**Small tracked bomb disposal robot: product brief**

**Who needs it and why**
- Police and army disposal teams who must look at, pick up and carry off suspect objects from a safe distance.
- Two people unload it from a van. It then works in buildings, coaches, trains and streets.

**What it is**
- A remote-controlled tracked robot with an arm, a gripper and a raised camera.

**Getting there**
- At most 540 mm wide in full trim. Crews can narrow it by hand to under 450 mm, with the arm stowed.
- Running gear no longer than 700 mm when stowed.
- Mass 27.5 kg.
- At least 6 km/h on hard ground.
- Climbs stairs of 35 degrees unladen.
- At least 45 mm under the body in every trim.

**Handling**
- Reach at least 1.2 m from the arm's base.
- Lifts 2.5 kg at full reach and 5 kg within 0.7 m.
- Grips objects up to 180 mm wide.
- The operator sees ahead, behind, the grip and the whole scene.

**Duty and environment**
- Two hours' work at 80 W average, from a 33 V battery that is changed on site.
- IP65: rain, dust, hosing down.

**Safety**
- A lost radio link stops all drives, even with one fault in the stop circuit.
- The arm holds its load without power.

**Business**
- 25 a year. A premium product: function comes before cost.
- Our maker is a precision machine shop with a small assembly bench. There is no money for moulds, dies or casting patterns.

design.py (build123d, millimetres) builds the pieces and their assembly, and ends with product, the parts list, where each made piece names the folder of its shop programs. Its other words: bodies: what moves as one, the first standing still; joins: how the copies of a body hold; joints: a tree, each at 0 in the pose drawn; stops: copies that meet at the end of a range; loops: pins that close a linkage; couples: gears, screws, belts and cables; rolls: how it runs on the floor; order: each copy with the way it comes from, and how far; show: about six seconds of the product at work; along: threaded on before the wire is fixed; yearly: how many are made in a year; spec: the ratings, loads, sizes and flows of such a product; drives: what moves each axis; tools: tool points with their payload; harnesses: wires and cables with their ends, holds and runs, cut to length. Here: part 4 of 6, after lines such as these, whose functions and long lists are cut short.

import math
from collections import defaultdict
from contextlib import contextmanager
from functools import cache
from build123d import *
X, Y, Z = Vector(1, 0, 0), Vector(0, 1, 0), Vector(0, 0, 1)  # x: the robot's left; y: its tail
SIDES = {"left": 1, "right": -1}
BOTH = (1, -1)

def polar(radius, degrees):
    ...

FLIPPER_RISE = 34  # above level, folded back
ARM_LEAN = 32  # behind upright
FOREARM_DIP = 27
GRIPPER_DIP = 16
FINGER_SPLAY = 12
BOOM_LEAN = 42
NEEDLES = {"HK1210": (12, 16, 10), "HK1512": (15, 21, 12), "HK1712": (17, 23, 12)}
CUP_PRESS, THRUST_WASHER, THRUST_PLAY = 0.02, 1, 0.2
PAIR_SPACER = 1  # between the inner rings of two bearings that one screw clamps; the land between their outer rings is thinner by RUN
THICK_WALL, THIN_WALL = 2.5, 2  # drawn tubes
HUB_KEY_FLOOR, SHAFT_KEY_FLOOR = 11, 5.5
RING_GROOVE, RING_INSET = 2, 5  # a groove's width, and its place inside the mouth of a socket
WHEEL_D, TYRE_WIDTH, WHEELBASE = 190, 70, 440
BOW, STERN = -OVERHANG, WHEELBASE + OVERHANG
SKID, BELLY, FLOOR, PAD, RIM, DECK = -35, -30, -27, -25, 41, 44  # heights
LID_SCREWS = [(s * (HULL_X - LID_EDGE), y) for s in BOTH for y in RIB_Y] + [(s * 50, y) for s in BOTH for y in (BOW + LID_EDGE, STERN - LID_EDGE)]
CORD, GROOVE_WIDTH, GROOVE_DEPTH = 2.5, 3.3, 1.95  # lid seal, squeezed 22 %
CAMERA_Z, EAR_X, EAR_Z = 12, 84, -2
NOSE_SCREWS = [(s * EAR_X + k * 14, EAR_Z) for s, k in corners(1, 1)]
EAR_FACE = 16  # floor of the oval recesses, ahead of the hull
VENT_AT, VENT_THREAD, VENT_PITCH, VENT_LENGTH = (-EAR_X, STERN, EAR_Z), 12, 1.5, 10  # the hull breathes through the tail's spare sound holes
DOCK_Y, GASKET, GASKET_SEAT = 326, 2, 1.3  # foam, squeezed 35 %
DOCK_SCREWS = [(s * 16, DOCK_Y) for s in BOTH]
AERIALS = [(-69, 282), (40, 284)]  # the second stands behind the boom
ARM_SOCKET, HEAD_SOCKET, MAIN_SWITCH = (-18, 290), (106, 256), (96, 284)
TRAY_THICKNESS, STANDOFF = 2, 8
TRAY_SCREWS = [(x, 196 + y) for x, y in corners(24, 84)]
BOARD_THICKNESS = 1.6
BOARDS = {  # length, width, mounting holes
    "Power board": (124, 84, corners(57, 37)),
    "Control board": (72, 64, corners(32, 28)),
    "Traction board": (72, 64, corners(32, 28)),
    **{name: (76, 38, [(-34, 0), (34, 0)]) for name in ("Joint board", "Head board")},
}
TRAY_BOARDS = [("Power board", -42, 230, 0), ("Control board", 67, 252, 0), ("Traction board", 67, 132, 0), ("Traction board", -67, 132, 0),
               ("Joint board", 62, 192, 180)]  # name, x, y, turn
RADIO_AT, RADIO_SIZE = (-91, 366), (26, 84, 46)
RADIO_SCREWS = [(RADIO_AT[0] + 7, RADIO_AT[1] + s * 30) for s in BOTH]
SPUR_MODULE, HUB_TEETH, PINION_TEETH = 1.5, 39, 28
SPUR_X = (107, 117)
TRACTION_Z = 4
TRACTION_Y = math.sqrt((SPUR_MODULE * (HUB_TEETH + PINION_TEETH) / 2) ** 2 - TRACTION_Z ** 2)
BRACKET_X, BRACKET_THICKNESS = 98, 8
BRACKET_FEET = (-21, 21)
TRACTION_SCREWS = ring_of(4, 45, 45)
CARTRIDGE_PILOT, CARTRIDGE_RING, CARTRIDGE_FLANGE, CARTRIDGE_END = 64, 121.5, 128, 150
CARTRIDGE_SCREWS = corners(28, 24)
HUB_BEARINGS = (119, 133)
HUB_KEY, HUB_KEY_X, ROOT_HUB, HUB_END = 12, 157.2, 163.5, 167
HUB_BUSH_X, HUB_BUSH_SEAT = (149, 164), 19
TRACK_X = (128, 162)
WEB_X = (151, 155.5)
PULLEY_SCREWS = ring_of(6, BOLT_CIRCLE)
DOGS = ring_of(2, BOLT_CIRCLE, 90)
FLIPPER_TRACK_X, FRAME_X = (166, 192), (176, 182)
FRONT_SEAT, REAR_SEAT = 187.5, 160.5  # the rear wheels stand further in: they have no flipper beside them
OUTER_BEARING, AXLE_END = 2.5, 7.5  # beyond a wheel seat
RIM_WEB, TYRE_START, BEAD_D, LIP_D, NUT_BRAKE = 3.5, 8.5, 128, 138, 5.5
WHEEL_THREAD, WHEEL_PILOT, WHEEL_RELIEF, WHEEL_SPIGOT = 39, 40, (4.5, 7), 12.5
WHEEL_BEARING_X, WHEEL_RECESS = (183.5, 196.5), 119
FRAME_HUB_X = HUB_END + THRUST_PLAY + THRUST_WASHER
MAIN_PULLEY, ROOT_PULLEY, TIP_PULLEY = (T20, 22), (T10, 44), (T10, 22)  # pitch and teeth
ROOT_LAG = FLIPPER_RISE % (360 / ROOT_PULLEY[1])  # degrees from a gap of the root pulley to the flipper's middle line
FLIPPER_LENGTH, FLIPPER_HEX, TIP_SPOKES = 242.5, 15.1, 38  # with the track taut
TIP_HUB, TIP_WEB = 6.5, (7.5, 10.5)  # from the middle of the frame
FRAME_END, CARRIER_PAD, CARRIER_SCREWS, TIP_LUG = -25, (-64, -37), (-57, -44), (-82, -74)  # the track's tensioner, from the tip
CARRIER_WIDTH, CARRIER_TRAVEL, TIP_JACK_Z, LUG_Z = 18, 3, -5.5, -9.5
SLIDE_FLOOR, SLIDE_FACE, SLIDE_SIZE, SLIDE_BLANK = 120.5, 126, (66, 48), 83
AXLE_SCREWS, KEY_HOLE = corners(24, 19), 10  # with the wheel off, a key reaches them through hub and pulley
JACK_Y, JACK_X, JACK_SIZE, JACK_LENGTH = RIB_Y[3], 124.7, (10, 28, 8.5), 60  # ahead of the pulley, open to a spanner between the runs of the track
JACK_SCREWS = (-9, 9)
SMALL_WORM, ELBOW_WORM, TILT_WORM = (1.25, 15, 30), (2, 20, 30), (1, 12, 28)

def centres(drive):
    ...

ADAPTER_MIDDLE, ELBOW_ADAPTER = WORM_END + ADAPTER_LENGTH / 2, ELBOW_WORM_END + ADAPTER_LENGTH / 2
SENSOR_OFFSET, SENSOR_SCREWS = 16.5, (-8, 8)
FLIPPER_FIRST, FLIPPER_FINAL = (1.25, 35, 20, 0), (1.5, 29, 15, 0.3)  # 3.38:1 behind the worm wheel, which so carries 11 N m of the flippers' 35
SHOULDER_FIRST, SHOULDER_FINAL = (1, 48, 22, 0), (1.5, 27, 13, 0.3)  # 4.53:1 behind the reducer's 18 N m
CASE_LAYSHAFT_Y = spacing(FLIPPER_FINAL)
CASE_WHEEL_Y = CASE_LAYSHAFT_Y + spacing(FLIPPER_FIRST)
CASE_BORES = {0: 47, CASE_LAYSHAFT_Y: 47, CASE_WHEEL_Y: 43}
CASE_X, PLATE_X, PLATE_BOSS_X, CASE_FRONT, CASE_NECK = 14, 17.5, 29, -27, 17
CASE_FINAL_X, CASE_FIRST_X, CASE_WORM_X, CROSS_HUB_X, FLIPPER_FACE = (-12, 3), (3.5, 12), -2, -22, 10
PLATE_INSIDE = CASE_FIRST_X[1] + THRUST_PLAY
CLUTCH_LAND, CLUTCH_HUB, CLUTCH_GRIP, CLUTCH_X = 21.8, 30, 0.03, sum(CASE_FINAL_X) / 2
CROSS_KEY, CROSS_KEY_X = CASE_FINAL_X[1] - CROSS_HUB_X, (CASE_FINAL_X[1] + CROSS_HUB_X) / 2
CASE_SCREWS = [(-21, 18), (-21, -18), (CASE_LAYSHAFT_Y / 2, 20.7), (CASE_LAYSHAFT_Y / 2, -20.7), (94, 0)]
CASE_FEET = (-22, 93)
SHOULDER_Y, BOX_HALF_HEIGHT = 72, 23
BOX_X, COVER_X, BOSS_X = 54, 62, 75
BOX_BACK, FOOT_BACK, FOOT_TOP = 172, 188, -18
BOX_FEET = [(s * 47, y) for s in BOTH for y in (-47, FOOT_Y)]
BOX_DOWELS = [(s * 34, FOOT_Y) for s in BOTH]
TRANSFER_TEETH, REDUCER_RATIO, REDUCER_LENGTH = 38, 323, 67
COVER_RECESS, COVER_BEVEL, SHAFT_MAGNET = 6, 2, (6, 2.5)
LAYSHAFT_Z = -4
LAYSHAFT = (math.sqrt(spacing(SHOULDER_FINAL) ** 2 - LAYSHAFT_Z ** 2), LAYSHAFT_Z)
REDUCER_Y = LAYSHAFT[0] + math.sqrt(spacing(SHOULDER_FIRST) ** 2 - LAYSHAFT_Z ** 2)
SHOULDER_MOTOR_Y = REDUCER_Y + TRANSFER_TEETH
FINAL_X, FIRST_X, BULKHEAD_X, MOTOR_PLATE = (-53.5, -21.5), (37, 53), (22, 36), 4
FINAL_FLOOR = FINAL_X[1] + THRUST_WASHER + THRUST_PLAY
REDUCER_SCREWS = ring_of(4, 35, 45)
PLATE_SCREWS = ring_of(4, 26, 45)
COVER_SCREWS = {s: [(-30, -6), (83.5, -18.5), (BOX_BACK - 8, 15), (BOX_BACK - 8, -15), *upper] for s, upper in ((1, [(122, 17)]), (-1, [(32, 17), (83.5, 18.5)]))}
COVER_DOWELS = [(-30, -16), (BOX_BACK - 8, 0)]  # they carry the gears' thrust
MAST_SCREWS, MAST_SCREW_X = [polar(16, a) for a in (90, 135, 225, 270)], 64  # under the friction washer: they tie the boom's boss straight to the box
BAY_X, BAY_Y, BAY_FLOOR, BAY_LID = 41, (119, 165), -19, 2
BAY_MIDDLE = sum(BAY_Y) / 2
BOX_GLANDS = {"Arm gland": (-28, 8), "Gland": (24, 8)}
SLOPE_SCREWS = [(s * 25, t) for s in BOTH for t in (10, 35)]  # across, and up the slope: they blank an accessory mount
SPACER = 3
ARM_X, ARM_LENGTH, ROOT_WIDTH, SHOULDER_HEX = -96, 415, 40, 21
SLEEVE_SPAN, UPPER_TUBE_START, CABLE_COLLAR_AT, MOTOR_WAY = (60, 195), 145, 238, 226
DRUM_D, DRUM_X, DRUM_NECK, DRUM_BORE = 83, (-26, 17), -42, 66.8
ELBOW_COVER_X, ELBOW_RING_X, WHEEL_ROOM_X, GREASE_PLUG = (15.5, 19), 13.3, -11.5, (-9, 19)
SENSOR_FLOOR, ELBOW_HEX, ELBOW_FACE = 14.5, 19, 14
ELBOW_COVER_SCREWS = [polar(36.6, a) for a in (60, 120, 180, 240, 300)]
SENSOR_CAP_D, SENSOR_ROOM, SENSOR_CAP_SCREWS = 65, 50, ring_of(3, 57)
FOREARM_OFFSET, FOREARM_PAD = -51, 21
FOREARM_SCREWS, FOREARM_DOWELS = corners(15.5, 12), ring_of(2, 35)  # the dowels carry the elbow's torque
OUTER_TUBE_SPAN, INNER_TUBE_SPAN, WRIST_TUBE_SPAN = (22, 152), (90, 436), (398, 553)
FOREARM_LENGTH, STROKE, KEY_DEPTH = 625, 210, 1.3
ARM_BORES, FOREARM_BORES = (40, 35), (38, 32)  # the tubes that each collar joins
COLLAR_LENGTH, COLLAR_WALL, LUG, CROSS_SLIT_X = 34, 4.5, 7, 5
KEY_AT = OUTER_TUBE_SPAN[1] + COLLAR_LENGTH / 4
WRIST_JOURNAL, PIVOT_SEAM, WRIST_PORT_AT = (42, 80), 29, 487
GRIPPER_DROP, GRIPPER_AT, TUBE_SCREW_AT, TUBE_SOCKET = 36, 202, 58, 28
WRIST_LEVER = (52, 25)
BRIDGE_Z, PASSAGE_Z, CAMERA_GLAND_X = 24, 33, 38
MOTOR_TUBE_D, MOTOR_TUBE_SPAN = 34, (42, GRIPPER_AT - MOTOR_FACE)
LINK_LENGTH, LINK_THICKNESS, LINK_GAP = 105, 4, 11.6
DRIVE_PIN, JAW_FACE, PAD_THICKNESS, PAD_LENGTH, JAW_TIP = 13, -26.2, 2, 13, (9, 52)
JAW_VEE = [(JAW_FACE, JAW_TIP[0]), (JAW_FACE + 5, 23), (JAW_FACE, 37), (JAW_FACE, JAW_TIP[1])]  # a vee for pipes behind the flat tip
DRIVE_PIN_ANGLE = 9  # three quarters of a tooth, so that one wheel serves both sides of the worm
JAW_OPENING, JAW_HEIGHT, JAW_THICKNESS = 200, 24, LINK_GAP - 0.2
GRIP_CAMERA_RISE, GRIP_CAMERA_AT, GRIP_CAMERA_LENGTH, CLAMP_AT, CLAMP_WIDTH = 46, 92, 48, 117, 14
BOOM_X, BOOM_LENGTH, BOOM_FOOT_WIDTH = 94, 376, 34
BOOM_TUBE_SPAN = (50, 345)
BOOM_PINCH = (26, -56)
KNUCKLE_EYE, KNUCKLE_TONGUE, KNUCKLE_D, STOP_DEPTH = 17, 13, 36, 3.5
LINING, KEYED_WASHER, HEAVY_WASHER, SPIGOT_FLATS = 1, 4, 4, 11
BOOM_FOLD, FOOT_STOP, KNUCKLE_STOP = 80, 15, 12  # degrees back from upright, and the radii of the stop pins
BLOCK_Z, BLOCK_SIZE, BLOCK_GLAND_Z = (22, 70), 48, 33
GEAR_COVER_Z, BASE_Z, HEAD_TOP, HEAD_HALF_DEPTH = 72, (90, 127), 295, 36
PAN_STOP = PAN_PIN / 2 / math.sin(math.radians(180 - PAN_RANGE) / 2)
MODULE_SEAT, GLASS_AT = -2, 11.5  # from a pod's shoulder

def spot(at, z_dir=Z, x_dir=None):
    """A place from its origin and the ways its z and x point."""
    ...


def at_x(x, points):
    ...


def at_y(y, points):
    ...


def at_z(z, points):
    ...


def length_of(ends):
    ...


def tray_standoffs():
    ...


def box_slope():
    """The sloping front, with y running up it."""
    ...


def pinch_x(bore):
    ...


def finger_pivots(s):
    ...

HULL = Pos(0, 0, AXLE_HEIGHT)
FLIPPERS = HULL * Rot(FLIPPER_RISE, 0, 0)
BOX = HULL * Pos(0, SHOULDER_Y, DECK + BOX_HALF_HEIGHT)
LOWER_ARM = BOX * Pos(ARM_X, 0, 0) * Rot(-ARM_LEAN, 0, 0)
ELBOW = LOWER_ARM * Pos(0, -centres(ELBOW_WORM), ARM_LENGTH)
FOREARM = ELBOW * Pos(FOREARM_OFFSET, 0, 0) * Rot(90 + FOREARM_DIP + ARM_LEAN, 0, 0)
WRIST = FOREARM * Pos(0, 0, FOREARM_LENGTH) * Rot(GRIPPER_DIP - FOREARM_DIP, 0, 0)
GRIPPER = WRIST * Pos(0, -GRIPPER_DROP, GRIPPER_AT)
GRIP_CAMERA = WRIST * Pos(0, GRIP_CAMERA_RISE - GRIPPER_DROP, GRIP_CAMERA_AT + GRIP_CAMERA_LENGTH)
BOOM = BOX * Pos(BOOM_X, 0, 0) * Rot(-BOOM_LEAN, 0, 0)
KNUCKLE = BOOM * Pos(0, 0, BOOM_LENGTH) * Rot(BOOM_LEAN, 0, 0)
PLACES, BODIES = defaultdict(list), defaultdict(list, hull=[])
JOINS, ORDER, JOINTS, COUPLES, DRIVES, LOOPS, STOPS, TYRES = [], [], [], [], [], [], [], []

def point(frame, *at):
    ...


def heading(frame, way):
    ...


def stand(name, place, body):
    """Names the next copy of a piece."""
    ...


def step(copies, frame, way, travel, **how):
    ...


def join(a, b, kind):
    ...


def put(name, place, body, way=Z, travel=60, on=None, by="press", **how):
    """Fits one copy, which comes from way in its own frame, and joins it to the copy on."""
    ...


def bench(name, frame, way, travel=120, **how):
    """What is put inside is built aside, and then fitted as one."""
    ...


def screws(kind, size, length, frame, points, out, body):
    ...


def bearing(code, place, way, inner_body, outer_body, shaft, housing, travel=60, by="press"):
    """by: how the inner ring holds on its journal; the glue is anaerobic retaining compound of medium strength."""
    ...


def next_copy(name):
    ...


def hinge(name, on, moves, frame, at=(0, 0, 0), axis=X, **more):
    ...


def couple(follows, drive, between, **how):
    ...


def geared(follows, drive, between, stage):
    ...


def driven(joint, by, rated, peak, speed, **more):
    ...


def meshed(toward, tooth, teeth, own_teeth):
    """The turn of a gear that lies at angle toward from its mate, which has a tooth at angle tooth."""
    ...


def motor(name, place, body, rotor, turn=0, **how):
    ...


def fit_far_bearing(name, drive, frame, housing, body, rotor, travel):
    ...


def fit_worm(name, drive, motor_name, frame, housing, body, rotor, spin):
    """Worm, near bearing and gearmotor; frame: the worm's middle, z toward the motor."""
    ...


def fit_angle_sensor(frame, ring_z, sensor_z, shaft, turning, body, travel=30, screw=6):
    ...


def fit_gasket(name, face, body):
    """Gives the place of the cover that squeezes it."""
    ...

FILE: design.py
def close_pod(name, frame, body, module="Camera module", ring="Camera bezel"):
    put(module, frame * Pos(0, 0, MODULE_SEAT), body, on=BODIES[body][-1], by="glue")
    put("Bezel O-ring", frame * Pos(0, 0, 1), body, Z, 20)
    with bench(name + " bezel", frame, Z, 30):
        bezel_copy = put(ring, frame, body)
        put("Pod window", frame * Pos(0, 0, GLASS_AT), body, -Z, 30, bezel_copy, "glue")


def fit_flipper_drive():
    worm_frame = HULL * spot((CASE_WORM_X, CASE_WHEEL_Y, centres(SMALL_WORM)), Y, -Z)
    lay_turn = meshed(0, 90 + FLIPPER_RISE, *FLIPPER_FINAL[1:3])
    wheel_turn = meshed(0, lay_turn, *FLIPPER_FIRST[1:3])
    shaft_frame, lay_frame, wheel_frame = (HULL * spot((0, y, 0), X, Y) * Rot(0, 0, turn) for y, turn in zip(CASE_BORES, (90 + FLIPPER_RISE, lay_turn, wheel_turn)))
    sides, plates = [HULL * spot((0, 0, 0), s * X, Y) for s in BOTH], []
    with bench("flipper gearbox", HULL, Z):
        case = put("Flipper gearcase", HULL, "hull")
        fit_far_bearing("Worm", SMALL_WORM, worm_frame, case, "hull", "flipper worm", 60)
        with bench("flipper clutch", wheel_frame, Z, 60):
            pinion = put("Flipper pinion", wheel_frame, "flipper wheel")
            ring = put("Clutch ring", wheel_frame * Pos(0, 0, CLUTCH_X), "flipper wheel", -Z, 30, pinion)
            wheel = put("Flipper wheel", wheel_frame * Pos(0, 0, CASE_WORM_X), "flipper wheel", -Z, 30, ring)
        screw, parts = fit_worm("Worm", SMALL_WORM, "Flipper motor", worm_frame, case, "hull", "flipper worm", (wheel_turn - 90) * SMALL_WORM[2])
        for s in BOTH:
            screws("Button", 4, 10, worm_frame, [(0, s * CASE_NECK, ADAPTER_MIDDLE)], s * Y, "hull")
        cross_gear = put("Cross gear", shaft_frame, "flippers", -Z)
        layshaft = put("Flipper layshaft", lay_frame, "flipper layshaft", -Z)
        gear = put("Flipper gear", lay_frame, "flipper layshaft")
        for side, frame in zip(SIDES, sides):
            with bench(side + " gearcase plate", frame, Z, 30):
                plates.append(put("Gearcase plate", frame, "hull"))
                for y in (CASE_LAYSHAFT_Y, CASE_WHEEL_Y):
                    put("Gearcase bush", frame * Pos(y, 0, PLATE_INSIDE), "hull", -Z, 20, plates[-1])
            screws("Countersunk", 3, 8, frame, at_z(PLATE_X, CASE_SCREWS), Z, "hull")
    screws("Sealing countersunk", 5, 12, HULL, [(0, y, BELLY) for y in CASE_FEET], -Z, "hull")
    with bench("cross shaft", HULL, X, 340):
        shaft = put("Flipper shaft", shaft_frame, "flippers")
        put(f"Key 5x{CROSS_KEY}", shaft_frame * Pos(SHAFT_KEY_FLOOR, 0, CROSS_KEY_X), "flippers", X, 20, shaft)
    put("Spacer sleeve", shaft_frame * Pos(0, 0, CASE_FINAL_X[1]), "flippers", Z, 200)
    for frame, plate in zip(sides, plates):
        bearing("6803", frame * Pos(0, 0, PLATE_BOSS_X - 5), Z, "flippers", "hull", shaft, plate, 200)
    fit_angle_sensor(sides[0], PLATE_BOSS_X + 0.5, PLATE_BOSS_X, shaft, "flippers", "hull", 200)
    hinge("flippers", "hull", "flippers", HULL, range=[-FLIPPER_RISE, 270 - FLIPPER_RISE])  # a folded forearm is raised before they swing past it
    for name, frame in (("flipper layshaft", lay_frame), ("flipper wheel", wheel_frame)):
        hinge(name, "hull", name, frame, axis=Z)
    geared("flipper layshaft", "flippers", [layshaft, cross_gear], FLIPPER_FINAL)
    geared("flipper wheel", "flipper layshaft", [pinion, gear], FLIPPER_FIRST)
    couple("flipper worm", "flipper wheel", [screw, wheel], ratio=SMALL_WORM[2])
    driven("flippers", parts, 35, 50, 25)


def fit_wheel(name, frame, seat_x, body):
    frame = frame * Pos(0, 0, seat_x)
    with bench(name, frame, Z):
        rim = put("Rim", frame, body)
        TYRES.append([body, put("Tyre", frame * Pos(0, 0, TYRE_START + TYRE_WIDTH / 2), body, Z, 90, rim, "glue")])
    with bench(name + " nut", frame, Z, 100):
        put("Wheel nut", frame * Pos(0, 0, RIM_WEB), body)
        put("Nylon screw", frame * spot((WHEEL_THREAD / 2 + 6, 0, RIM_WEB + NUT_BRAKE), X), body, Z, 12)


def fit_dogs(frame, seat_x, hub, body):
    for x, y in DOGS:
        put("Dowel 6x8", frame * Pos(x, y, seat_x - 4.7), body, Z, 30, hub)

def bolt_pulley(frame, kind, length, body):
    step([stand("Washer M4", frame * spot(at, -Z), body) for at in at_z(WEB_X[0], PULLEY_SCREWS)], frame, -Z, 30)
    screws(kind, 4, length, frame, at_z(WEB_X[0] - 0.8, PULLEY_SCREWS), -Z, body)


def fit_traction(side, s):
    drive, rotor, front = f"{side} drive", f"{side} pinion", HULL * spot((0, 0, 0), s * X, Y)
    motor_axis = HULL * spot((0, TRACTION_Y, TRACTION_Z), s * X, Y)
    turn = meshed(s * math.degrees(math.atan2(TRACTION_Z, TRACTION_Y)), 0, HUB_TEETH, PINION_TEETH)
    with bench(side + " traction", HULL, Z):
        put("Motor bracket", HULL * spot((s * BRACKET_X, TRACTION_Y, TRACTION_Z), s * X, s * Y), "hull")
        parts = motor("Traction motor", motor_axis * Pos(0, 0, BRACKET_X), "hull", rotor, turn)
        screws("Countersunk", 4, 16, motor_axis, at_z(BRACKET_X + BRACKET_THICKNESS, TRACTION_SCREWS), Z, "hull")
        pinion = put("Traction pinion", motor_axis * Rot(0, 0, turn), rotor, Z, 20, parts[1], "glue")
    screws("Sealing button", 4, 16, HULL, [(s * (BRACKET_X + BRACKET_THICKNESS / 2), TRACTION_Y + y, SKID) for y in BRACKET_FEET], -Z, "hull")

    with bench(side + " hub", front, Z):
        cartridge, hub = put("Hub cartridge", front, "hull"), next_copy("Front hub")
        bearing("6906", front * Pos(0, 0, HUB_BEARINGS[0]), -Z, drive, "hull", hub, cartridge)
        put("Front hub", front, drive, -Z, 80)  # a tube backs the inner ring through the empty second seat
        bearing("6906", front * Pos(0, 0, HUB_BEARINGS[1]), Z, drive, "hull", hub, cartridge)  # pressed by both rings, with the hub on the anvil
        put("Circlip 30", front * Pos(0, 0, HUB_BEARINGS[1] + 9), drive, Z, 40)
        put("Hub seal", front * Pos(0, 0, CARTRIDGE_END - 6), "hull", Z, 40, cartridge)
        put("Needle bearing HK1712", front * Pos(0, 0, SPUR_X[0]), drive, -Z, 20, hub)
        put("Hub bush", front * Pos(0, 0, HUB_BUSH_X[0]), drive, Z, 30, hub)
        put("Flipper seal", front * Pos(0, 0, HUB_BUSH_X[1]), drive, Z, 20, hub)
        put(f"Key 5x{HUB_KEY}", front * Pos(HUB_KEY_FLOOR, 0, HUB_KEY_X), drive, X, 40, hub)
        put("Cartridge O-ring", front * Pos(0, 0, CARTRIDGE_RING), "hull", -Z, 30)
    screws("Cap", 4, 10, front, at_z(CARTRIDGE_FLANGE, CARTRIDGE_SCREWS), Z, "hull")
    hinge(drive, "hull", drive, HULL, (s * WEB_X[0], 0, 0))
    hinge(rotor, "hull", rotor, HULL, (s * sum(SPUR_X) / 2, TRACTION_Y, TRACTION_Z))
    couple(rotor, drive, [pinion, hub], ratio=-HUB_TEETH / PINION_TEETH)
    driven(drive, parts, 7, 14, 1175, brake=True)


def fit_side(side, s):
    drive, rear, tip, wheel = (f"{side} {name}" for name in ("drive", "rear wheel", "tip pulley", "front wheel"))
    front, back = (HULL * spot((0, y, 0), s * X, Y) for y in (0, WHEELBASE))
    with bench(side + " front pulleys", front, Z):
        root = put("Root pulley", front, drive)
        driver = put("Main pulley", front, drive, -Z)
        bolt_pulley(front, "Cap", 12, drive)
    put("Circlip 28", front * Pos(0, 0, ROOT_HUB), drive, Z, 40)

    axle = put("Rear axle", back, "hull")
    step([stand("Washer M5", back * Pos(*at), "hull") for at in at_z(SLIDE_FACE, AXLE_SCREWS)], back, Z, 30)
    screws("Cap", 5, 14, back, at_z(SLIDE_FACE + 1, AXLE_SCREWS), Z, "hull")  # left slack until the track is on and jacked tight
    jack = back * Pos(JACK_Y - WHEELBASE, 0, SLIDE_FLOOR)
    with bench(side + " track jack", back, Z, 60):
        put("Jack block", jack, "hull")
        screws("Hexagon", 4, JACK_LENGTH, back, [(-SLIDE_SIZE[0] / 2 - JACK_LENGTH, 0, JACK_X)], -X, "hull")
        put("Nut M4", jack * spot((JACK_SIZE[0] / 2, 0, JACK_X - SLIDE_FLOOR), X), "hull", Z, JACK_LENGTH)
    screws("Cap", 4, 14, jack, [(0, y, JACK_SIZE[2]) for y in JACK_SCREWS], Z, "hull")
    with bench(side + " rear pulley", back, Z):
        rear_hub = put("Rear hub", back, rear)
        bearing("6904", back * Pos(0, 0, HUB_BEARINGS[1]), -Z, "hull", rear, axle, rear_hub)
        bearing("6802", back * Pos(0, 0, REAR_SEAT + OUTER_BEARING), Z, "hull", rear, axle, rear_hub)
        fit_dogs(back, REAR_SEAT, rear_hub, rear)
        idler = put("Main pulley", back, rear, -Z)
        bolt_pulley(back, "Button", 10, rear)
    put("Large washer M6", back * Pos(0, 0, REAR_SEAT + AXLE_END), "hull", Z, 20)
    screws("Button", 6, 12, back, [(0, 0, REAR_SEAT + AXLE_END + 1.6)], Z, "hull")
    belt = put("Main track", front * Pos(0, 0, sum(TRACK_X) / 2), "hull", in_place="wound")  # endless: with the rear axle right forward it is laid on one pulley and run on to the other

    arm = FLIPPERS * spot((s * sum(FRAME_X) / 2, 0, 0), s * X, Y)
    nose = arm * Pos(FLIPPER_LENGTH, 0, 0)
    end = nose * Rot(0, 0, -s * ROOT_LAG * ROOT_PULLEY[1] / TIP_PULLEY[1])
    put("Thrust washer", front * Pos(0, 0, FRAME_HUB_X - THRUST_WASHER), "flippers", Z, 40)
    with bench(side + " flipper", front, Z):
        put("Flipper frame", arm, "flippers")
        screws("Set", 4, 20, nose, [(CARRIER_PAD[0] - 20, 0, TIP_JACK_Z)], -X, "flippers")
        put("Nut M4", nose * spot((TIP_LUG[1], 0, TIP_JACK_Z), X), "flippers", Z, 60)
        carrier = put("Tip carrier", nose, "flippers", -Z, 20)
        face = length_of(FRAME_X) / 2
        step([stand("Washer M4", nose * Pos(x, 0, face), "flippers") for x in CARRIER_SCREWS], nose, Z, 20)
        screws("Button", 4, 12, nose, [(x, 0, face + 0.8) for x in CARRIER_SCREWS], Z, "flippers")
        pin = next_copy("Tip axle")
        bearing("6900", end * Pos(0, 0, -TIP_HUB), -Z, tip, "flippers", pin, carrier)
        with bench(side + " tip axle", end, -Z, 30):
            put("Tip axle", end, tip)
            inner_half = put("Tip pulley", end * Rot(180, 0, 0), tip, -Z, 30, pin)
            put("Tip spacer", end * Pos(0, 0, -TIP_WEB[0]), tip, Z, 30)
        put("Tip spacer", end * Pos(0, 0, -PAIR_SPACER / 2), tip, Z, 20)
        bearing("6900", end * Pos(0, 0, PAIR_SPACER / 2), Z, tip, "flippers", pin, carrier)
        put("Tip spacer", end * Pos(0, 0, TIP_HUB), tip, Z, 20)
    band = put("Flipper track", FLIPPERS * spot((s * sum(FRAME_X) / 2, 0, 0), X, Y), "flippers", s * Z)
    outer_half = put("Tip pulley", end, tip, Z, 30, pin)
    put("Large washer M6", end * Pos(0, 0, TIP_WEB[1]), tip, Z, 20)
    screws("Button", 6, 12, end, [(0, 0, TIP_WEB[1] + 1.6)], Z, tip)
    put("Shim 15", front * Pos(0, 0, FRAME_X[1]), "flippers", Z, 30)
    with bench(side + " wheel pulley", front, Z):
        outer = put("Wheel pulley", front, wheel)
        bearing("3002", front * Pos(0, 0, WHEEL_BEARING_X[0]), Z, "flippers", wheel, "Flipper shaft-1", outer)
        put("Bore circlip 32", front * Pos(0, 0, WHEEL_BEARING_X[1]), wheel, Z, 20)
        fit_dogs(front, FRONT_SEAT, outer, wheel)
    put("Large washer M6", front * Pos(0, 0, WHEEL_BEARING_X[1]), "flippers", Z, 20)
    screws("Button", 6, 12, front, [(0, 0, WHEEL_BEARING_X[1] + 1.6)], Z, "flippers")

    hinge(rear, "hull", rear, HULL, (s * WEB_X[0], WHEELBASE, 0))
    hinge(tip, "flippers", tip, FLIPPERS, (s * FRAME_X[1], FLIPPER_LENGTH, 0))
    hinge(wheel, "flippers", wheel, HULL, (s * sum(WHEEL_BEARING_X) / 2, 0, 0))
    couple(rear, drive, [idler, driver], belt=belt)
    couple(tip, drive, [inner_half, root], belt=band)
    couple(wheel, tip, [outer, outer_half], belt=band)


def fit_board(name, place, body, length=6):
    put(name, place, body)
    screws("Button", 3, length, place, at_z(BOARD_THICKNESS, BOARDS[name][2]), Z, body)


def fit_joint_board(name, floor, body):
    for x, y in BOARDS[name][2]:
        put("Board spacer", floor * Pos(x, y, 0), body)
    fit_board(name, floor * Pos(0, 0, SPACER), body, 8)


def fit_electrics():
    put("Hull vent", HULL * spot(VENT_AT, Y), "hull", Z, 20)
    for name, frame in (("front", HULL * Pos(0, BOW, 0)), ("rear", HULL * Pos(0, STERN, 0) * Rot(0, 0, 180))):
        camera = frame * spot((0, -4, CAMERA_Z), -Y)
        put("Camera O-ring", camera * Pos(0, 0, -4.6), "hull", Z, 20)
        put("Drive camera base", camera, "hull", Z, 20)
        close_pod(name + " camera", camera, "hull")
        for unit, x in [("Microphone", EAR_X), ("Microphone", -EAR_X)] if name == "front" else [("Speaker", -EAR_X)]:
            put(unit, frame * spot((x, 0, EAR_Z), -Y), "hull", Z, 20, "Hull-1", "glue")
        put("Nose", frame, "hull", -Y, 40)
        screws("Button", 3, 20, frame, at_y(-EAR_FACE, NOSE_SCREWS), -Y, "hull")
    floor = HULL * Pos(0, 0, FLOOR)
    with bench("tray", HULL, Z):
        tray = put("Board tray", floor, "hull")
        for name, points, z in (("Standoff", tray_standoffs(), 0), ("Clinch nut", TRAY_SCREWS, TRAY_THICKNESS)):
            copies = [stand(name, floor * Pos(x, y, z), "hull") for x, y in points]
            step(copies, floor, Z, 20)
            JOINS.extend([copy, tray, "press"] for copy in copies)
        for name, x, y, turn in TRAY_BOARDS:
            fit_board(name, floor * Pos(x, y, STANDOFF) * Rot(0, 0, turn), "hull")
    put("Radio", floor * Pos(*RADIO_AT), "hull", Z, 80)
    put("Battery dock", floor * Pos(0, DOCK_Y), "hull", Z, 80)
    screws("Sealing countersunk", 3, 8, HULL, at_z(BELLY, TRAY_SCREWS + RADIO_SCREWS + DOCK_SCREWS), -Z, "hull")


def close_hull():
    deck = HULL * Pos(0, 0, DECK)
    put("Lid seal", HULL * Pos(0, 0, RIM - GROOVE_DEPTH / 2), "hull", Z, 20)
    with bench("deck", HULL, Z):
        lid = put("Deck lid", HULL, "hull")
        for x, y in BOX_DOWELS:
            put("Dowel 6x8", deck * Pos(x, SHOULDER_Y + y, -4.5), "hull", Z, 20, lid)
        for name, at in (("Deck socket", ARM_SOCKET), ("Deck socket", HEAD_SOCKET), *(("Aerial socket", at) for at in AERIALS)):
            put(name, deck * Pos(*at), "hull", -Z, 30)
            put(name + " nut", deck * Pos(*at), "hull", Z, 30)
        put("Main switch", deck * Pos(*MAIN_SWITCH), "hull", -Z, 40)
        put("Switch boot", deck * Pos(*MAIN_SWITCH), "hull", Z, 30)
    screws("Button", 4, 8, deck, at_z(0, LID_SCREWS), Z, "hull")


def fit_shoulder():
    axis, lay_axis, reducer_axis = (BOX * spot((0, *at), X, Y) for at in ((0, 0), LAYSHAFT, (REDUCER_Y, 0)))
    lay_turn = meshed(math.degrees(math.atan2(LAYSHAFT_Z, LAYSHAFT[0])), -ARM_LEAN, *SHOULDER_FINAL[1:3])
    turn = meshed(math.degrees(math.atan2(-LAYSHAFT_Z, REDUCER_Y - LAYSHAFT[0])), lay_turn, *SHOULDER_FIRST[1:3])
    fast_turn = meshed(0, 0, TRANSFER_TEETH, TRANSFER_TEETH) - 180
    inlet, motor_face = (BOX * spot((BULKHEAD_X[0] - REDUCER_LENGTH, y, 0), -X, Y) for y in (REDUCER_Y, SHOULDER_MOTOR_Y))
    with bench("shoulder box", BOX, Z):
        box, pinion = put("Shoulder box", BOX, "hull"), next_copy("Shoulder pinion")
        for s in BOTH:
            for at in at_x(s * (BOX_X - 6.7), COVER_DOWELS):
                put("Dowel 6x12", BOX * spot(at, s * X), "hull", Z, 20, box)
        put("Needle bearing HK1712", axis * Pos(0, 0, FINAL_FLOOR), "hull", -Z, 60, box)
        for x, way in ((FINAL_FLOOR, -Z), (BULKHEAD_X[1] - NEEDLES["HK1512"][2], Z)):
            put("Needle bearing HK1512", lay_axis * Pos(0, 0, x), "hull", way, 60, box)
        bearing("6803", reducer_axis * Pos(0, 0, BULKHEAD_X[1] - 5), Z, "shoulder pinion", "hull", pinion, box, 40)
        put("Shoulder pinion", reducer_axis * Rot(0, 0, turn), "shoulder pinion", Z, 40)  # a tube backs the inner ring through the reducer's empty room
        with bench("shoulder drive", BOX, -X, 130):
            face = reducer_axis * Pos(0, 0, BULKHEAD_X[0])
            unit = [stand("Reducer", face, "hull"), stand("Reducer output", face * Rot(0, 0, turn), "shoulder pinion"), stand("Reducer input", inlet * Rot(0, 0, 180), "reducer input")]
            step(unit, face, Z, 0)
            put("Motor plate", inlet, "hull")
            parts = motor("Shoulder motor", motor_face, "hull", "shoulder rotor", fast_turn)
            gears = []
            for frame, angle, body in ((inlet, 180, "reducer input"), (motor_face, fast_turn, "shoulder rotor")):
                screws("Countersunk", 3, 8, frame, at_z(MOTOR_PLATE, PLATE_SCREWS), Z, "hull")
                place = frame * Pos(0, 0, MOTOR_PLATE + 0.5) * Rot(0, 0, angle)
                gears.append(put("Transfer gear", place, body, Z, 20))
                screws("Set", 3, 4, place, [(6, 0, 7)], X, body)
        screws("Countersunk", 3, 20, reducer_axis, at_z(BULKHEAD_X[1], REDUCER_SCREWS), Z, "hull")
        layshaft = put("Shoulder layshaft", lay_axis * Rot(0, 0, lay_turn), "shoulder layshaft", -Z, 130)
        gear = put("Shoulder gear", lay_axis * Rot(0, 0, lay_turn), "shoulder layshaft", Z, 40)
        put("Thrust washer", axis * Pos(0, 0, FINAL_FLOOR - THRUST_WASHER), "hull", -Z, 50)
        with bench("arm cover", BOX, -X, 130):
            cover = put("Arm cover", BOX, "hull", on=box, by="glue")  # both dowelled covers are bedded in anaerobic flange sealant
            put("Needle bearing HK1210", lay_axis * Pos(0, 0, -BOX_X - NEEDLES["HK1210"][2]), "hull", Z, 20, cover)
            with bench("shoulder shaft", BOX, X, 80):  # its bearings drop into the cover, which is warmed to 80 C
                shaft = put("Shoulder shaft", axis * Rot(0, 0, -ARM_LEAN), "lower arm")
                for x in (8, 15):
                    bearing("6805", axis * Pos(0, 0, -BOX_X - x), -Z, "lower arm", "hull", shaft, cover, 70)
                put("Shaft magnet", axis * Pos(0, 0, BOX_X + 1 - SHAFT_MAGNET[1]), "lower arm", Z, 20, shaft, "glue")
            put("Shoulder seal", axis * Pos(0, 0, -BOSS_X), "hull", -Z, 60, cover)
        with bench("boom cover", BOX, X, 30):
            cover = put("Boom cover", BOX, "hull", on=box, by="glue")
            bearing("6803", reducer_axis * Pos(0, 0, BOX_X), -Z, "shoulder pinion", "hull", pinion, cover, 20, "glue")
            inward = BOX * spot((BOX_X + COVER_RECESS, 0, 0), -X, Z)
            put("Shaft sensor", inward, "hull", Z, 20)
            screws("Cap", 2.5, 6, inward, [(0, y, 1.5) for y in SENSOR_SCREWS], Z, "hull")
        for s in BOTH:
            screws("Cap", 3, 10, BOX, at_x(s * (COVER_X - 3.5), COVER_SCREWS[s]), s * X, "hull")
        screws("Cap", 5, 20, BOX, at_x(MAST_SCREW_X, MAST_SCREWS), X, "hull")
        screws("Button", 4, 6, BOX * box_slope().location, at_z(0, SLOPE_SCREWS), Z, "hull")
        fit_joint_board("Joint board", BOX * Pos(0, BAY_MIDDLE, BAY_FLOOR), "hull")
        for name, at in zip(BOX_GLANDS, at_y(BOX_BACK, BOX_GLANDS.values())):
            put(name, BOX * spot(at, Y), "hull", Z, 20)
        put("Cable clip", BOX * spot((-COVER_X, 64, 14), -X, (0, 1, 3)), "hull", Z, 20, "Arm cover-1", "glue")
    screws("Cap", 6, 12, BOX, at_z(FOOT_TOP, BOX_FEET), Z, "hull")
    hinge("shoulder", "hull", "lower arm", LOWER_ARM, range=[ARM_LEAN - 80, ARM_LEAN + 88])
    for name, frame in (("shoulder layshaft", lay_axis), ("shoulder pinion", reducer_axis * Pos(0, 0, FIRST_X[0]))):
        hinge(name, "hull", name, frame, axis=Z)
    for name, frame in (("reducer input", inlet), ("shoulder rotor", motor_face)):
        hinge(name, "hull", name, frame, axis=-Z)
    geared("shoulder layshaft", "shoulder", [layshaft, shaft], SHOULDER_FINAL)
    geared("shoulder pinion", "shoulder layshaft", [pinion, gear], SHOULDER_FIRST)
    couple("reducer input", "shoulder pinion", unit[:0:-1], ratio=REDUCER_RATIO, unit=True)
    couple("shoulder rotor", "reducer input", gears[::-1], ratio=-1)
    driven("shoulder", parts, 78, 100, 15, brake=True)


def fit_collar(name, place, body, way, travel, grips):
    copy = put(name, place, body, way, travel)
    for other in grips:
        join(copy, other, "clamp")
    return copy


def pinch(place, bore, body, kinds, side=1):
    for k, kind in enumerate(kinds):
        at = (pinch_x(bore), side * (LUG - 0.3), (k + 0.5) * COLLAR_LENGTH / 2)
        if kind == "cap":
            screws("Cap", 4, 12, place, [at], side * Y, body)
        else:
            put(kind, place * spot(at, side * Y), body, Z, 25)


def fit_lower_arm():
    body = "lower arm"
    axis = ELBOW * spot((0, 0, 0), X, Y)
    shaft_frame = axis * Rot(0, 0, 90 + FOREARM_DIP + ARM_LEAN)
    worm_frame = ELBOW * spot((0, centres(ELBOW_WORM), 0), -Z, -Y)
    with bench("arm root", LOWER_ARM, -X, 42):
        root = put("Arm root", LOWER_ARM, body)
        sleeve = put("Arm sleeve", LOWER_ARM * Pos(0, 0, SLEEVE_SPAN[0]), body, Z, 60, root, "glue")
        put("Sleeve O-ring", LOWER_ARM * Pos(0, 0, SLEEVE_SPAN[1] - RING_INSET), body, Z, 20)
    cap = LOWER_ARM * spot((-ROOT_WIDTH / 2, 0, 0), -X)
    put("Shoulder cap", cap, body, Z, 6)
    screws("Countersunk", 6, 16, cap, [(0, 0, 5)], Z, body)
    clamp = LOWER_ARM * Pos(0, 0, SLEEVE_SPAN[1] - COLLAR_LENGTH / 2) * Rot(0, 0, 90)
    fit_collar("Arm collar", clamp, body, Z, 30, [sleeve, "Arm tube-1"])
    with bench("elbow", LOWER_ARM, Z):
        housing, shaft = put("Elbow housing", ELBOW, body), next_copy("Elbow shaft")
        fit_far_bearing("Elbow worm", ELBOW_WORM, worm_frame, housing, body, "elbow worm", 120)
        bearing("6805", axis * Pos(0, 0, DRUM_X[0] + 5.5), -Z, "forearm", body, shaft, housing, 30)
        put("Elbow seal", axis * Pos(0, 0, DRUM_X[0]), body, -Z, 20, housing)
        with bench("forearm root", ELBOW, -X, 70):
            socket = put("Forearm socket", FOREARM, "forearm")
            for at in at_x(FOREARM_PAD - 8.6, FOREARM_DOWELS):
                put("Dowel 5x12", FOREARM * spot(at, X), "forearm", Z, 20, socket)
            put("Elbow shaft", shaft_frame, "forearm", Z, 20)
            screws("Countersunk", 4, 10, FOREARM, at_x(FOREARM_PAD + 3.5, FOREARM_SCREWS), X, "forearm")
            put("Outer tube", FOREARM * Pos(0, 0, OUTER_TUBE_SPAN[0]), "forearm", Z, 60, socket, "glue")
            put("Guide bush", FOREARM * Pos(0, 0, OUTER_TUBE_SPAN[1]), "forearm", Z, 80)
        wheel = put("Elbow wheel", shaft_frame, "forearm", Z, 40)
        screw, parts = fit_worm("Elbow worm", ELBOW_WORM, "Elbow motor", worm_frame, housing, body, "elbow worm", (90 + FOREARM_DIP + ARM_LEAN) * ELBOW_WORM[2])
        for x, length, out in ((DRUM_X[1], 10, X), (DRUM_X[0], 20, -X)):
            screws("Sealing countersunk", 4, length, ELBOW, [(x, centres(ELBOW_WORM), -ELBOW_ADAPTER)], out, body)
        screws("Sealing button", 4, 6, ELBOW, at_z(DRUM_NECK, [GREASE_PLUG]), -Z, body)
        put("Spacer ring", axis * Pos(0, 0, ELBOW_FACE / 2), "forearm", Z, 20)
        with bench("elbow cover", axis, Z, 30):
            cover = put("Elbow cover", axis, body)
            bearing("6803", axis * Pos(0, 0, SENSOR_FLOOR - 5), Z, "forearm", body, shaft, cover, 20)
            put("Elbow O-ring", axis * Pos(0, 0, ELBOW_RING_X), body, -Z, 20)
        screws("Button", 3, 10, axis, at_z(ELBOW_COVER_X[1], ELBOW_COVER_SCREWS), Z, body)
        put("Circlip 17", axis * Pos(0, 0, SENSOR_FLOOR), "forearm", Z, 20)
        fit_angle_sensor(axis, SENSOR_FLOOR + 1.1, SENSOR_FLOOR, shaft, "forearm", body)
        cap = fit_gasket("Sensor gasket", axis * Pos(0, 0, ELBOW_COVER_X[1]), body)
        lid = put("Sensor cap", cap, body, Z, 20)
        put("Lead bush", cap * Pos(0, 18, 0), body, Z, 20, lid, "glue")
        screws("Button", 3, 6, cap, at_z(1.5, SENSOR_CAP_SCREWS), Z, body)
        upper = put("Arm tube", LOWER_ARM * Pos(0, 0, UPPER_TUBE_START), body, -Z, 110, housing, "glue")
        put("Lead bush", LOWER_ARM * spot((THICK_WALL + 0.9 - ARM_BORES[1] / 2, 0, MOTOR_WAY), -X), body, Z, 20, upper, "glue")
        for z in (ARM_LENGTH + DRUM_NECK - 26, CABLE_COLLAR_AT):
            place = LOWER_ARM * Pos(0, 0, z) * Rot(0, 0, 90)
            fit_collar("Tube collar", place, body, -Z, z - UPPER_TUBE_START + 30, [upper])
            pinch(place, 35, body, ["cap"])
        put("Cable saddle", LOWER_ARM * spot((0, -17.5, CABLE_COLLAR_AT - 13), -Y), body, Z, 20, upper, "glue")
        put("Small clip", ELBOW * spot((-16, centres(ELBOW_WORM) + 19, 7), Y, (1, 0, 1)), body, Z, 20, housing, "glue")
    pinch(clamp, 40, body, ["Wing screw", "cap"], -1)
    hinge("elbow", body, "forearm", ELBOW, range=[-200, 20])
    couple("elbow worm", "elbow", [screw, wheel], ratio=ELBOW_WORM[2])
    driven("elbow", parts, 50, 60, 16, brake=True)


def fit_forearm():
    body = "telescope"
    lock = FOREARM * Pos(0, 0, OUTER_TUBE_SPAN[1] - COLLAR_LENGTH / 2)
    clamp = fit_collar("Telescope collar", lock, "forearm", Z, 30, ["Outer tube-1"])
    with bench("inner tube", FOREARM, Z, 100):
        inner = put("Inner tube", FOREARM * Pos(0, 0, INNER_TUBE_SPAN[0]), body)
        put("Tube plug", FOREARM * Pos(0, 0, INNER_TUBE_SPAN[0]), body, -Z, 20, inner, "glue")
    key, = screws("Set", 4, 6, FOREARM, [(0, -20.85, KEY_AT)], -Y, "forearm")
    pinch(lock, 38, "forearm", ["cap", "Telescope lever"])
    JOINTS.append({"name": "telescope", "type": "slide", "on": "forearm", "moves": body, "at": point(FOREARM, 0, 0, KEY_AT), "axis": heading(FOREARM, Z),
                   "range": [-STROKE, 0], "holds_by": [clamp, inner]})
    STOPS.extend({"joint": "telescope", "at": end, "between": [inner, key]} for end in (-STROKE, 0))
    quick = FOREARM * Pos(0, 0, WRIST_TUBE_SPAN[0] + COLLAR_LENGTH / 2) * Rot(0, 180, 0) * Rot(0, 0, 30)
    with bench("hand", FOREARM, Z, 140):  # it is plugged in with the tubes 90 apart, and the slack of both leads then goes back into them
        front = put("Wrist tube", FOREARM * Pos(0, 0, WRIST_TUBE_SPAN[0]), body)
        put("Socket O-ring", FOREARM * Pos(0, 0, WRIST_TUBE_SPAN[0] + RING_INSET), body, -Z, 20)
        put("Wrist O-ring", FOREARM * Pos(0, 0, WRIST_TUBE_SPAN[1] - RING_INSET), body, Z, 20)
        screws("Button", 3, 6, FOREARM, [(FOREARM_BORES[0] / 2, 0, WRIST_PORT_AT)], X, body)
        fit_collar("Telescope collar", quick, body, Z, 30, [inner, front])
        fit_wrist(front)
        fit_gripper()
    pinch(quick, 38, body, ["cap", "Wing screw"])


def fit_wrist(front):
    body = "telescope"
    last = FOREARM * Pos(0, 0, WRIST_TUBE_SPAN[1] - COLLAR_LENGTH / 2) * Rot(0, 0, -60)
    fit_collar("Wrist collar", last, body, Z, 30, [front, "Wrist head-1"])
    pivot_frame = FOREARM * spot((0, 0, FOREARM_LENGTH), X, Z)
    head = put("Wrist head", FOREARM * Pos(0, 0, FOREARM_LENGTH), body)
    pinch(last, 32, body, ["cap", "cap"])
    pivot = put("Wrist pivot", pivot_frame, body, Z, 40, head)
    screws("Set", 5, 8, FOREARM, [(0, 0, FOREARM_LENGTH + 17)], Z, body)
    bracket = put("Wrist bracket", WRIST, "gripper", X, 50)
    put("Wrist cap", pivot_frame * Pos(0, 0, WRIST_JOURNAL[1]), body, Z, 20)
    put("Gland", pivot_frame * Pos(0, 0, WRIST_JOURNAL[1] + 5), body, Z, 20)
    put("Wrist lever", WRIST * spot((WRIST_LEVER[0], 8, WRIST_LEVER[1]), Y, (-1, 0, 3)), "gripper", Z, 40)
    raised = FOREARM_DIP - GRIPPER_DIP
    hinge("wrist", body, "gripper", WRIST, (sum(WRIST_JOURNAL) / 2, 0, 0), range=[raised - 90, raised + 90], holds_by=[bracket, pivot])


def fit_finger(side, s):
    """A parallelogram: the inner pair of links is pinned to a worm wheel."""
    finger, idler, jaw = (f"{side} {name}" for name in ("finger", "idler", "jaw"))
    roots = [GRIPPER * spot((x, 0, z), -s * Y, s * X) for x, z in finger_pivots(s)]
    links = [root * Rot(0, 0, 90 - FINGER_SPLAY) for root in roots]
    with bench(finger, GRIPPER, s * X, 60):
        wheel = put("Finger wheel", GRIPPER * spot(at_y(0, finger_pivots(s))[0], -Y, X) * Rot(0, 0, 90 - s * FINGER_SPLAY - DRIVE_PIN_ANGLE), finger)
        for turn in (0, 180):
            put("Wheel shroud", roots[0] * Rot(turn, 0, 0), "gripper", Z, 20, "Gripper body-1", "glue")
        pin = put("Dowel 4x18", links[0] * Pos(DRIVE_PIN, 0, -9), finger, Z, 30, wheel)
        for z, way in ((-LINK_GAP / 2 - LINK_THICKNESS, -Z), (LINK_GAP / 2, Z)):
            put("Finger link", links[0] * Pos(0, 0, z), finger, way, 20, pin)
        put("Jaw", links[0] * Pos(LINK_LENGTH, 0, 0) * Rot(0, 0, FINGER_SPLAY - 90), jaw, Y, 40)
        for inner, outer in ((1, 0), (1, 2), (2, 3)):
            edge, along = Vector(JAW_VEE[outer]), (Vector(JAW_VEE[outer]) - Vector(JAW_VEE[inner])).normalized()
            put("Jaw pad", PLACES["Jaw"][-1] * spot(edge - along * (PAD_LENGTH / 2 + 0.5), Z.cross(along) * (outer - inner), along), jaw, Z, 20, BODIES[jaw][0], "glue")
        with bench(idler, links[1], -Y, 40):
            put("Link spacer", links[1], idler)
            for z, way in ((-LINK_GAP / 2 - LINK_THICKNESS, -Z), (LINK_GAP / 2, Z)):
                put("Finger link", links[1] * Pos(0, 0, z), idler, way, 20)
        for link, body in zip(links, (finger, idler)):
            pair = [copy for copy in BODIES[body] if "link-" in copy]
            join(put("Jaw pin", link * spot((LINK_LENGTH, 0, 0), -s * Z), body, Z, 30, pair[0]), pair[1], "press")
    for root in roots:
        put("Dowel 6x30", root * Pos(0, 0, -15), "gripper", Z, 40, "Gripper body-1")
    reach = math.sin(math.radians(FINGER_SPLAY)) * LINK_LENGTH
    gap = centres(SMALL_WORM) + reach + JAW_FACE - PAD_THICKNESS
    ends = [math.ceil(10 * (math.degrees(math.asin((reach - gap + opening / 2) / LINK_LENGTH)) - FINGER_SPLAY)) / 10 for opening in (0, JAW_OPENING)]
    hinge("jaws" if s > 0 else finger, "gripper", finger, roots[0], axis=-Z, **({"range": ends} if s > 0 else {}))
    hinge(idler, "gripper", idler, roots[1], axis=-Z)
    hinge(jaw, finger, jaw, links[0], (LINK_LENGTH, 0, 0), -Z)
    LOOPS.append({"between": [jaw, idler], "at": point(links[1], LINK_LENGTH, 0, 0), "axis": heading(links[1], Z)})
    return wheel


def fit_gripper():
    body, worm_frame = "gripper", GRIPPER * Rot(180, 0, 0)
    clamp = WRIST * Pos(0, -GRIPPER_DROP, CLAMP_AT)
    put("Gland", WRIST * spot((WRIST_JOURNAL[1] - 0.1, -GRIPPER_DROP, PASSAGE_Z), X), body, Z, 20)
    put("Camera gland", WRIST * spot((CAMERA_GLAND_X, -GRIPPER_DROP, MOTOR_TUBE_SPAN[0])), body, Z, 20)
    put("Bracket O-ring", WRIST * Pos(0, -GRIPPER_DROP, MOTOR_TUBE_SPAN[0] + TUBE_SOCKET - RING_INSET), body, Z, 20)
    with bench("gripper", GRIPPER, Z):
        case = put("Gripper body", GRIPPER, body)
        fit_far_bearing("Worm", SMALL_WORM, worm_frame, case, body, "gripper worm", 100)
        screw, parts = fit_worm("Worm", SMALL_WORM, "Gripper motor", worm_frame, case, body, "gripper worm", (FINGER_SPLAY - DRIVE_PIN_ANGLE) * SMALL_WORM[2])
        for s in BOTH:
            screws("Sealing button", 4, 8, GRIPPER, [(0, s * 15, -ADAPTER_MIDDLE)], s * Y, body)
        wheels = [fit_finger(side, s) for side, s in SIDES.items()]
        sleeve = put("Motor tube", WRIST * Pos(0, -GRIPPER_DROP, MOTOR_TUBE_SPAN[0]), body, -Z, 80, case, "glue")
        fit_collar("Camera clamp", clamp, body, -Z, 100, [sleeve, "Grip camera barrel-1"])
    screws("Sealing button", 4, 6, WRIST, [(-21, -GRIPPER_DROP, TUBE_SCREW_AT)], -X, body)  # it enters the tube, and the set screw takes up the play
    screws("Set", 4, 4, WRIST, [(0, -GRIPPER_DROP - 21, TUBE_SCREW_AT)], -Y, body)
    with bench("grip camera", GRIP_CAMERA, Z, 70):
        put("Grip camera barrel", GRIP_CAMERA, body)
        close_pod("grip camera", GRIP_CAMERA, body)
        put("Camera gland", GRIP_CAMERA * spot((0, 0, -GRIP_CAMERA_LENGTH), -Z), body, Z, 20)
    screws("Cap", 3, 16, clamp, [(7.5, 21, CLAMP_WIDTH / 2)], X, body)
    couple("gripper worm", "jaws", [screw, wheels[0]], ratio=SMALL_WORM[2])
    couple("right finger", "gripper worm", [wheels[1], screw], ratio=1 / SMALL_WORM[2])
    driven("jaws", parts, 20, 30, 14)

def fit_boom():
    axis = BOX * spot((0, 0, 0), X, Y)
    keyed = axis * Pos(0, 0, BOSS_X) * Rot(0, 0, 90 - BOOM_FOLD / 2)
    low_pin = put("Foot stop pin", keyed * Pos(FOOT_STOP, 0, -11), "hull", Z, 20, "Boom cover-1")
    washer = put("Friction washer", keyed, "hull", Z, 20)
    top_frame = BOOM * Pos(0, 0, BOOM_LENGTH)
    with bench("boom", BOOM, X, 16):
        foot = put("Boom foot", BOOM, "boom")
        pole = put("Boom tube", BOOM * Pos(0, 0, BOOM_TUBE_SPAN[0]), "boom", Z, 60, foot, "glue")
        top = put("Boom top", top_frame, "boom", Z, 60, pole, "clamp")
        high_pin = put("Knuckle stop pin", top_frame * spot((-9, 0, -KNUCKLE_STOP), X), "boom", Z, 20, top)
        screws("Cap", 5, 14, top_frame, [(BOOM_PINCH[0], -LUG, BOOM_PINCH[1])], -Y, "boom")
        lining = put("Knuckle lining", top_frame * spot((-LINING, 0, 0), X, -Z), "boom", Z, 40)
    put("Washer M8", axis * Pos(0, 0, BOOM_X + BOOM_FOOT_WIDTH / 2), "hull", Z, 20)
    screws("Hexagon", 8, 40, axis, [(0, 0, BOOM_X + BOOM_FOOT_WIDTH / 2 + 1.6)], Z, "hull")  # a spanner reaches it from above; at 22 N m the foot holds 81 N m
    with bench("pan block", KNUCKLE, X, 60):
        knuckle = put("Pan block", KNUCKLE, "knuckle")
        put("Dowel 2.5x6", KNUCKLE * spot((*polar(PAN_STOP, 45), GEAR_COVER_Z - 0.3), -Z), "knuckle", -Z, 20, knuckle)
    put("Keyed washer", top_frame * spot((KNUCKLE_EYE, 0, 0), X, Y), "boom", Z, 20)
    put("Heavy washer M8", top_frame * spot((KNUCKLE_EYE + KEYED_WASHER, 0, 0), X), "boom", Z, 20)
    put("Boom lever", KNUCKLE * spot((KNUCKLE_EYE + KEYED_WASHER + HEAVY_WASHER, 0, 0), X, (0, 1, 2)), "boom", Z, 40)  # at 6 N m the lining holds 25 N m, 5 g on the head
    put("Gland", KNUCKLE * spot((0, BLOCK_SIZE / 2, BLOCK_GLAND_Z), Y), "knuckle", Z, 20)
    hinge("boom", "hull", "boom", BOOM, range=[BOOM_LEAN - BOOM_FOLD, BOOM_LEAN], holds_by=[washer, foot])
    hinge("knuckle", "boom", "knuckle", KNUCKLE, range=[-BOOM_LEAN, BOOM_FOLD - BOOM_LEAN], holds_by=[lining, knuckle])
    for joint, pair in zip(JOINTS[-2:], ([low_pin, foot], [high_pin, knuckle])):
        STOPS.extend({"joint": joint["name"], "at": end, "between": pair} for end in joint["range"])
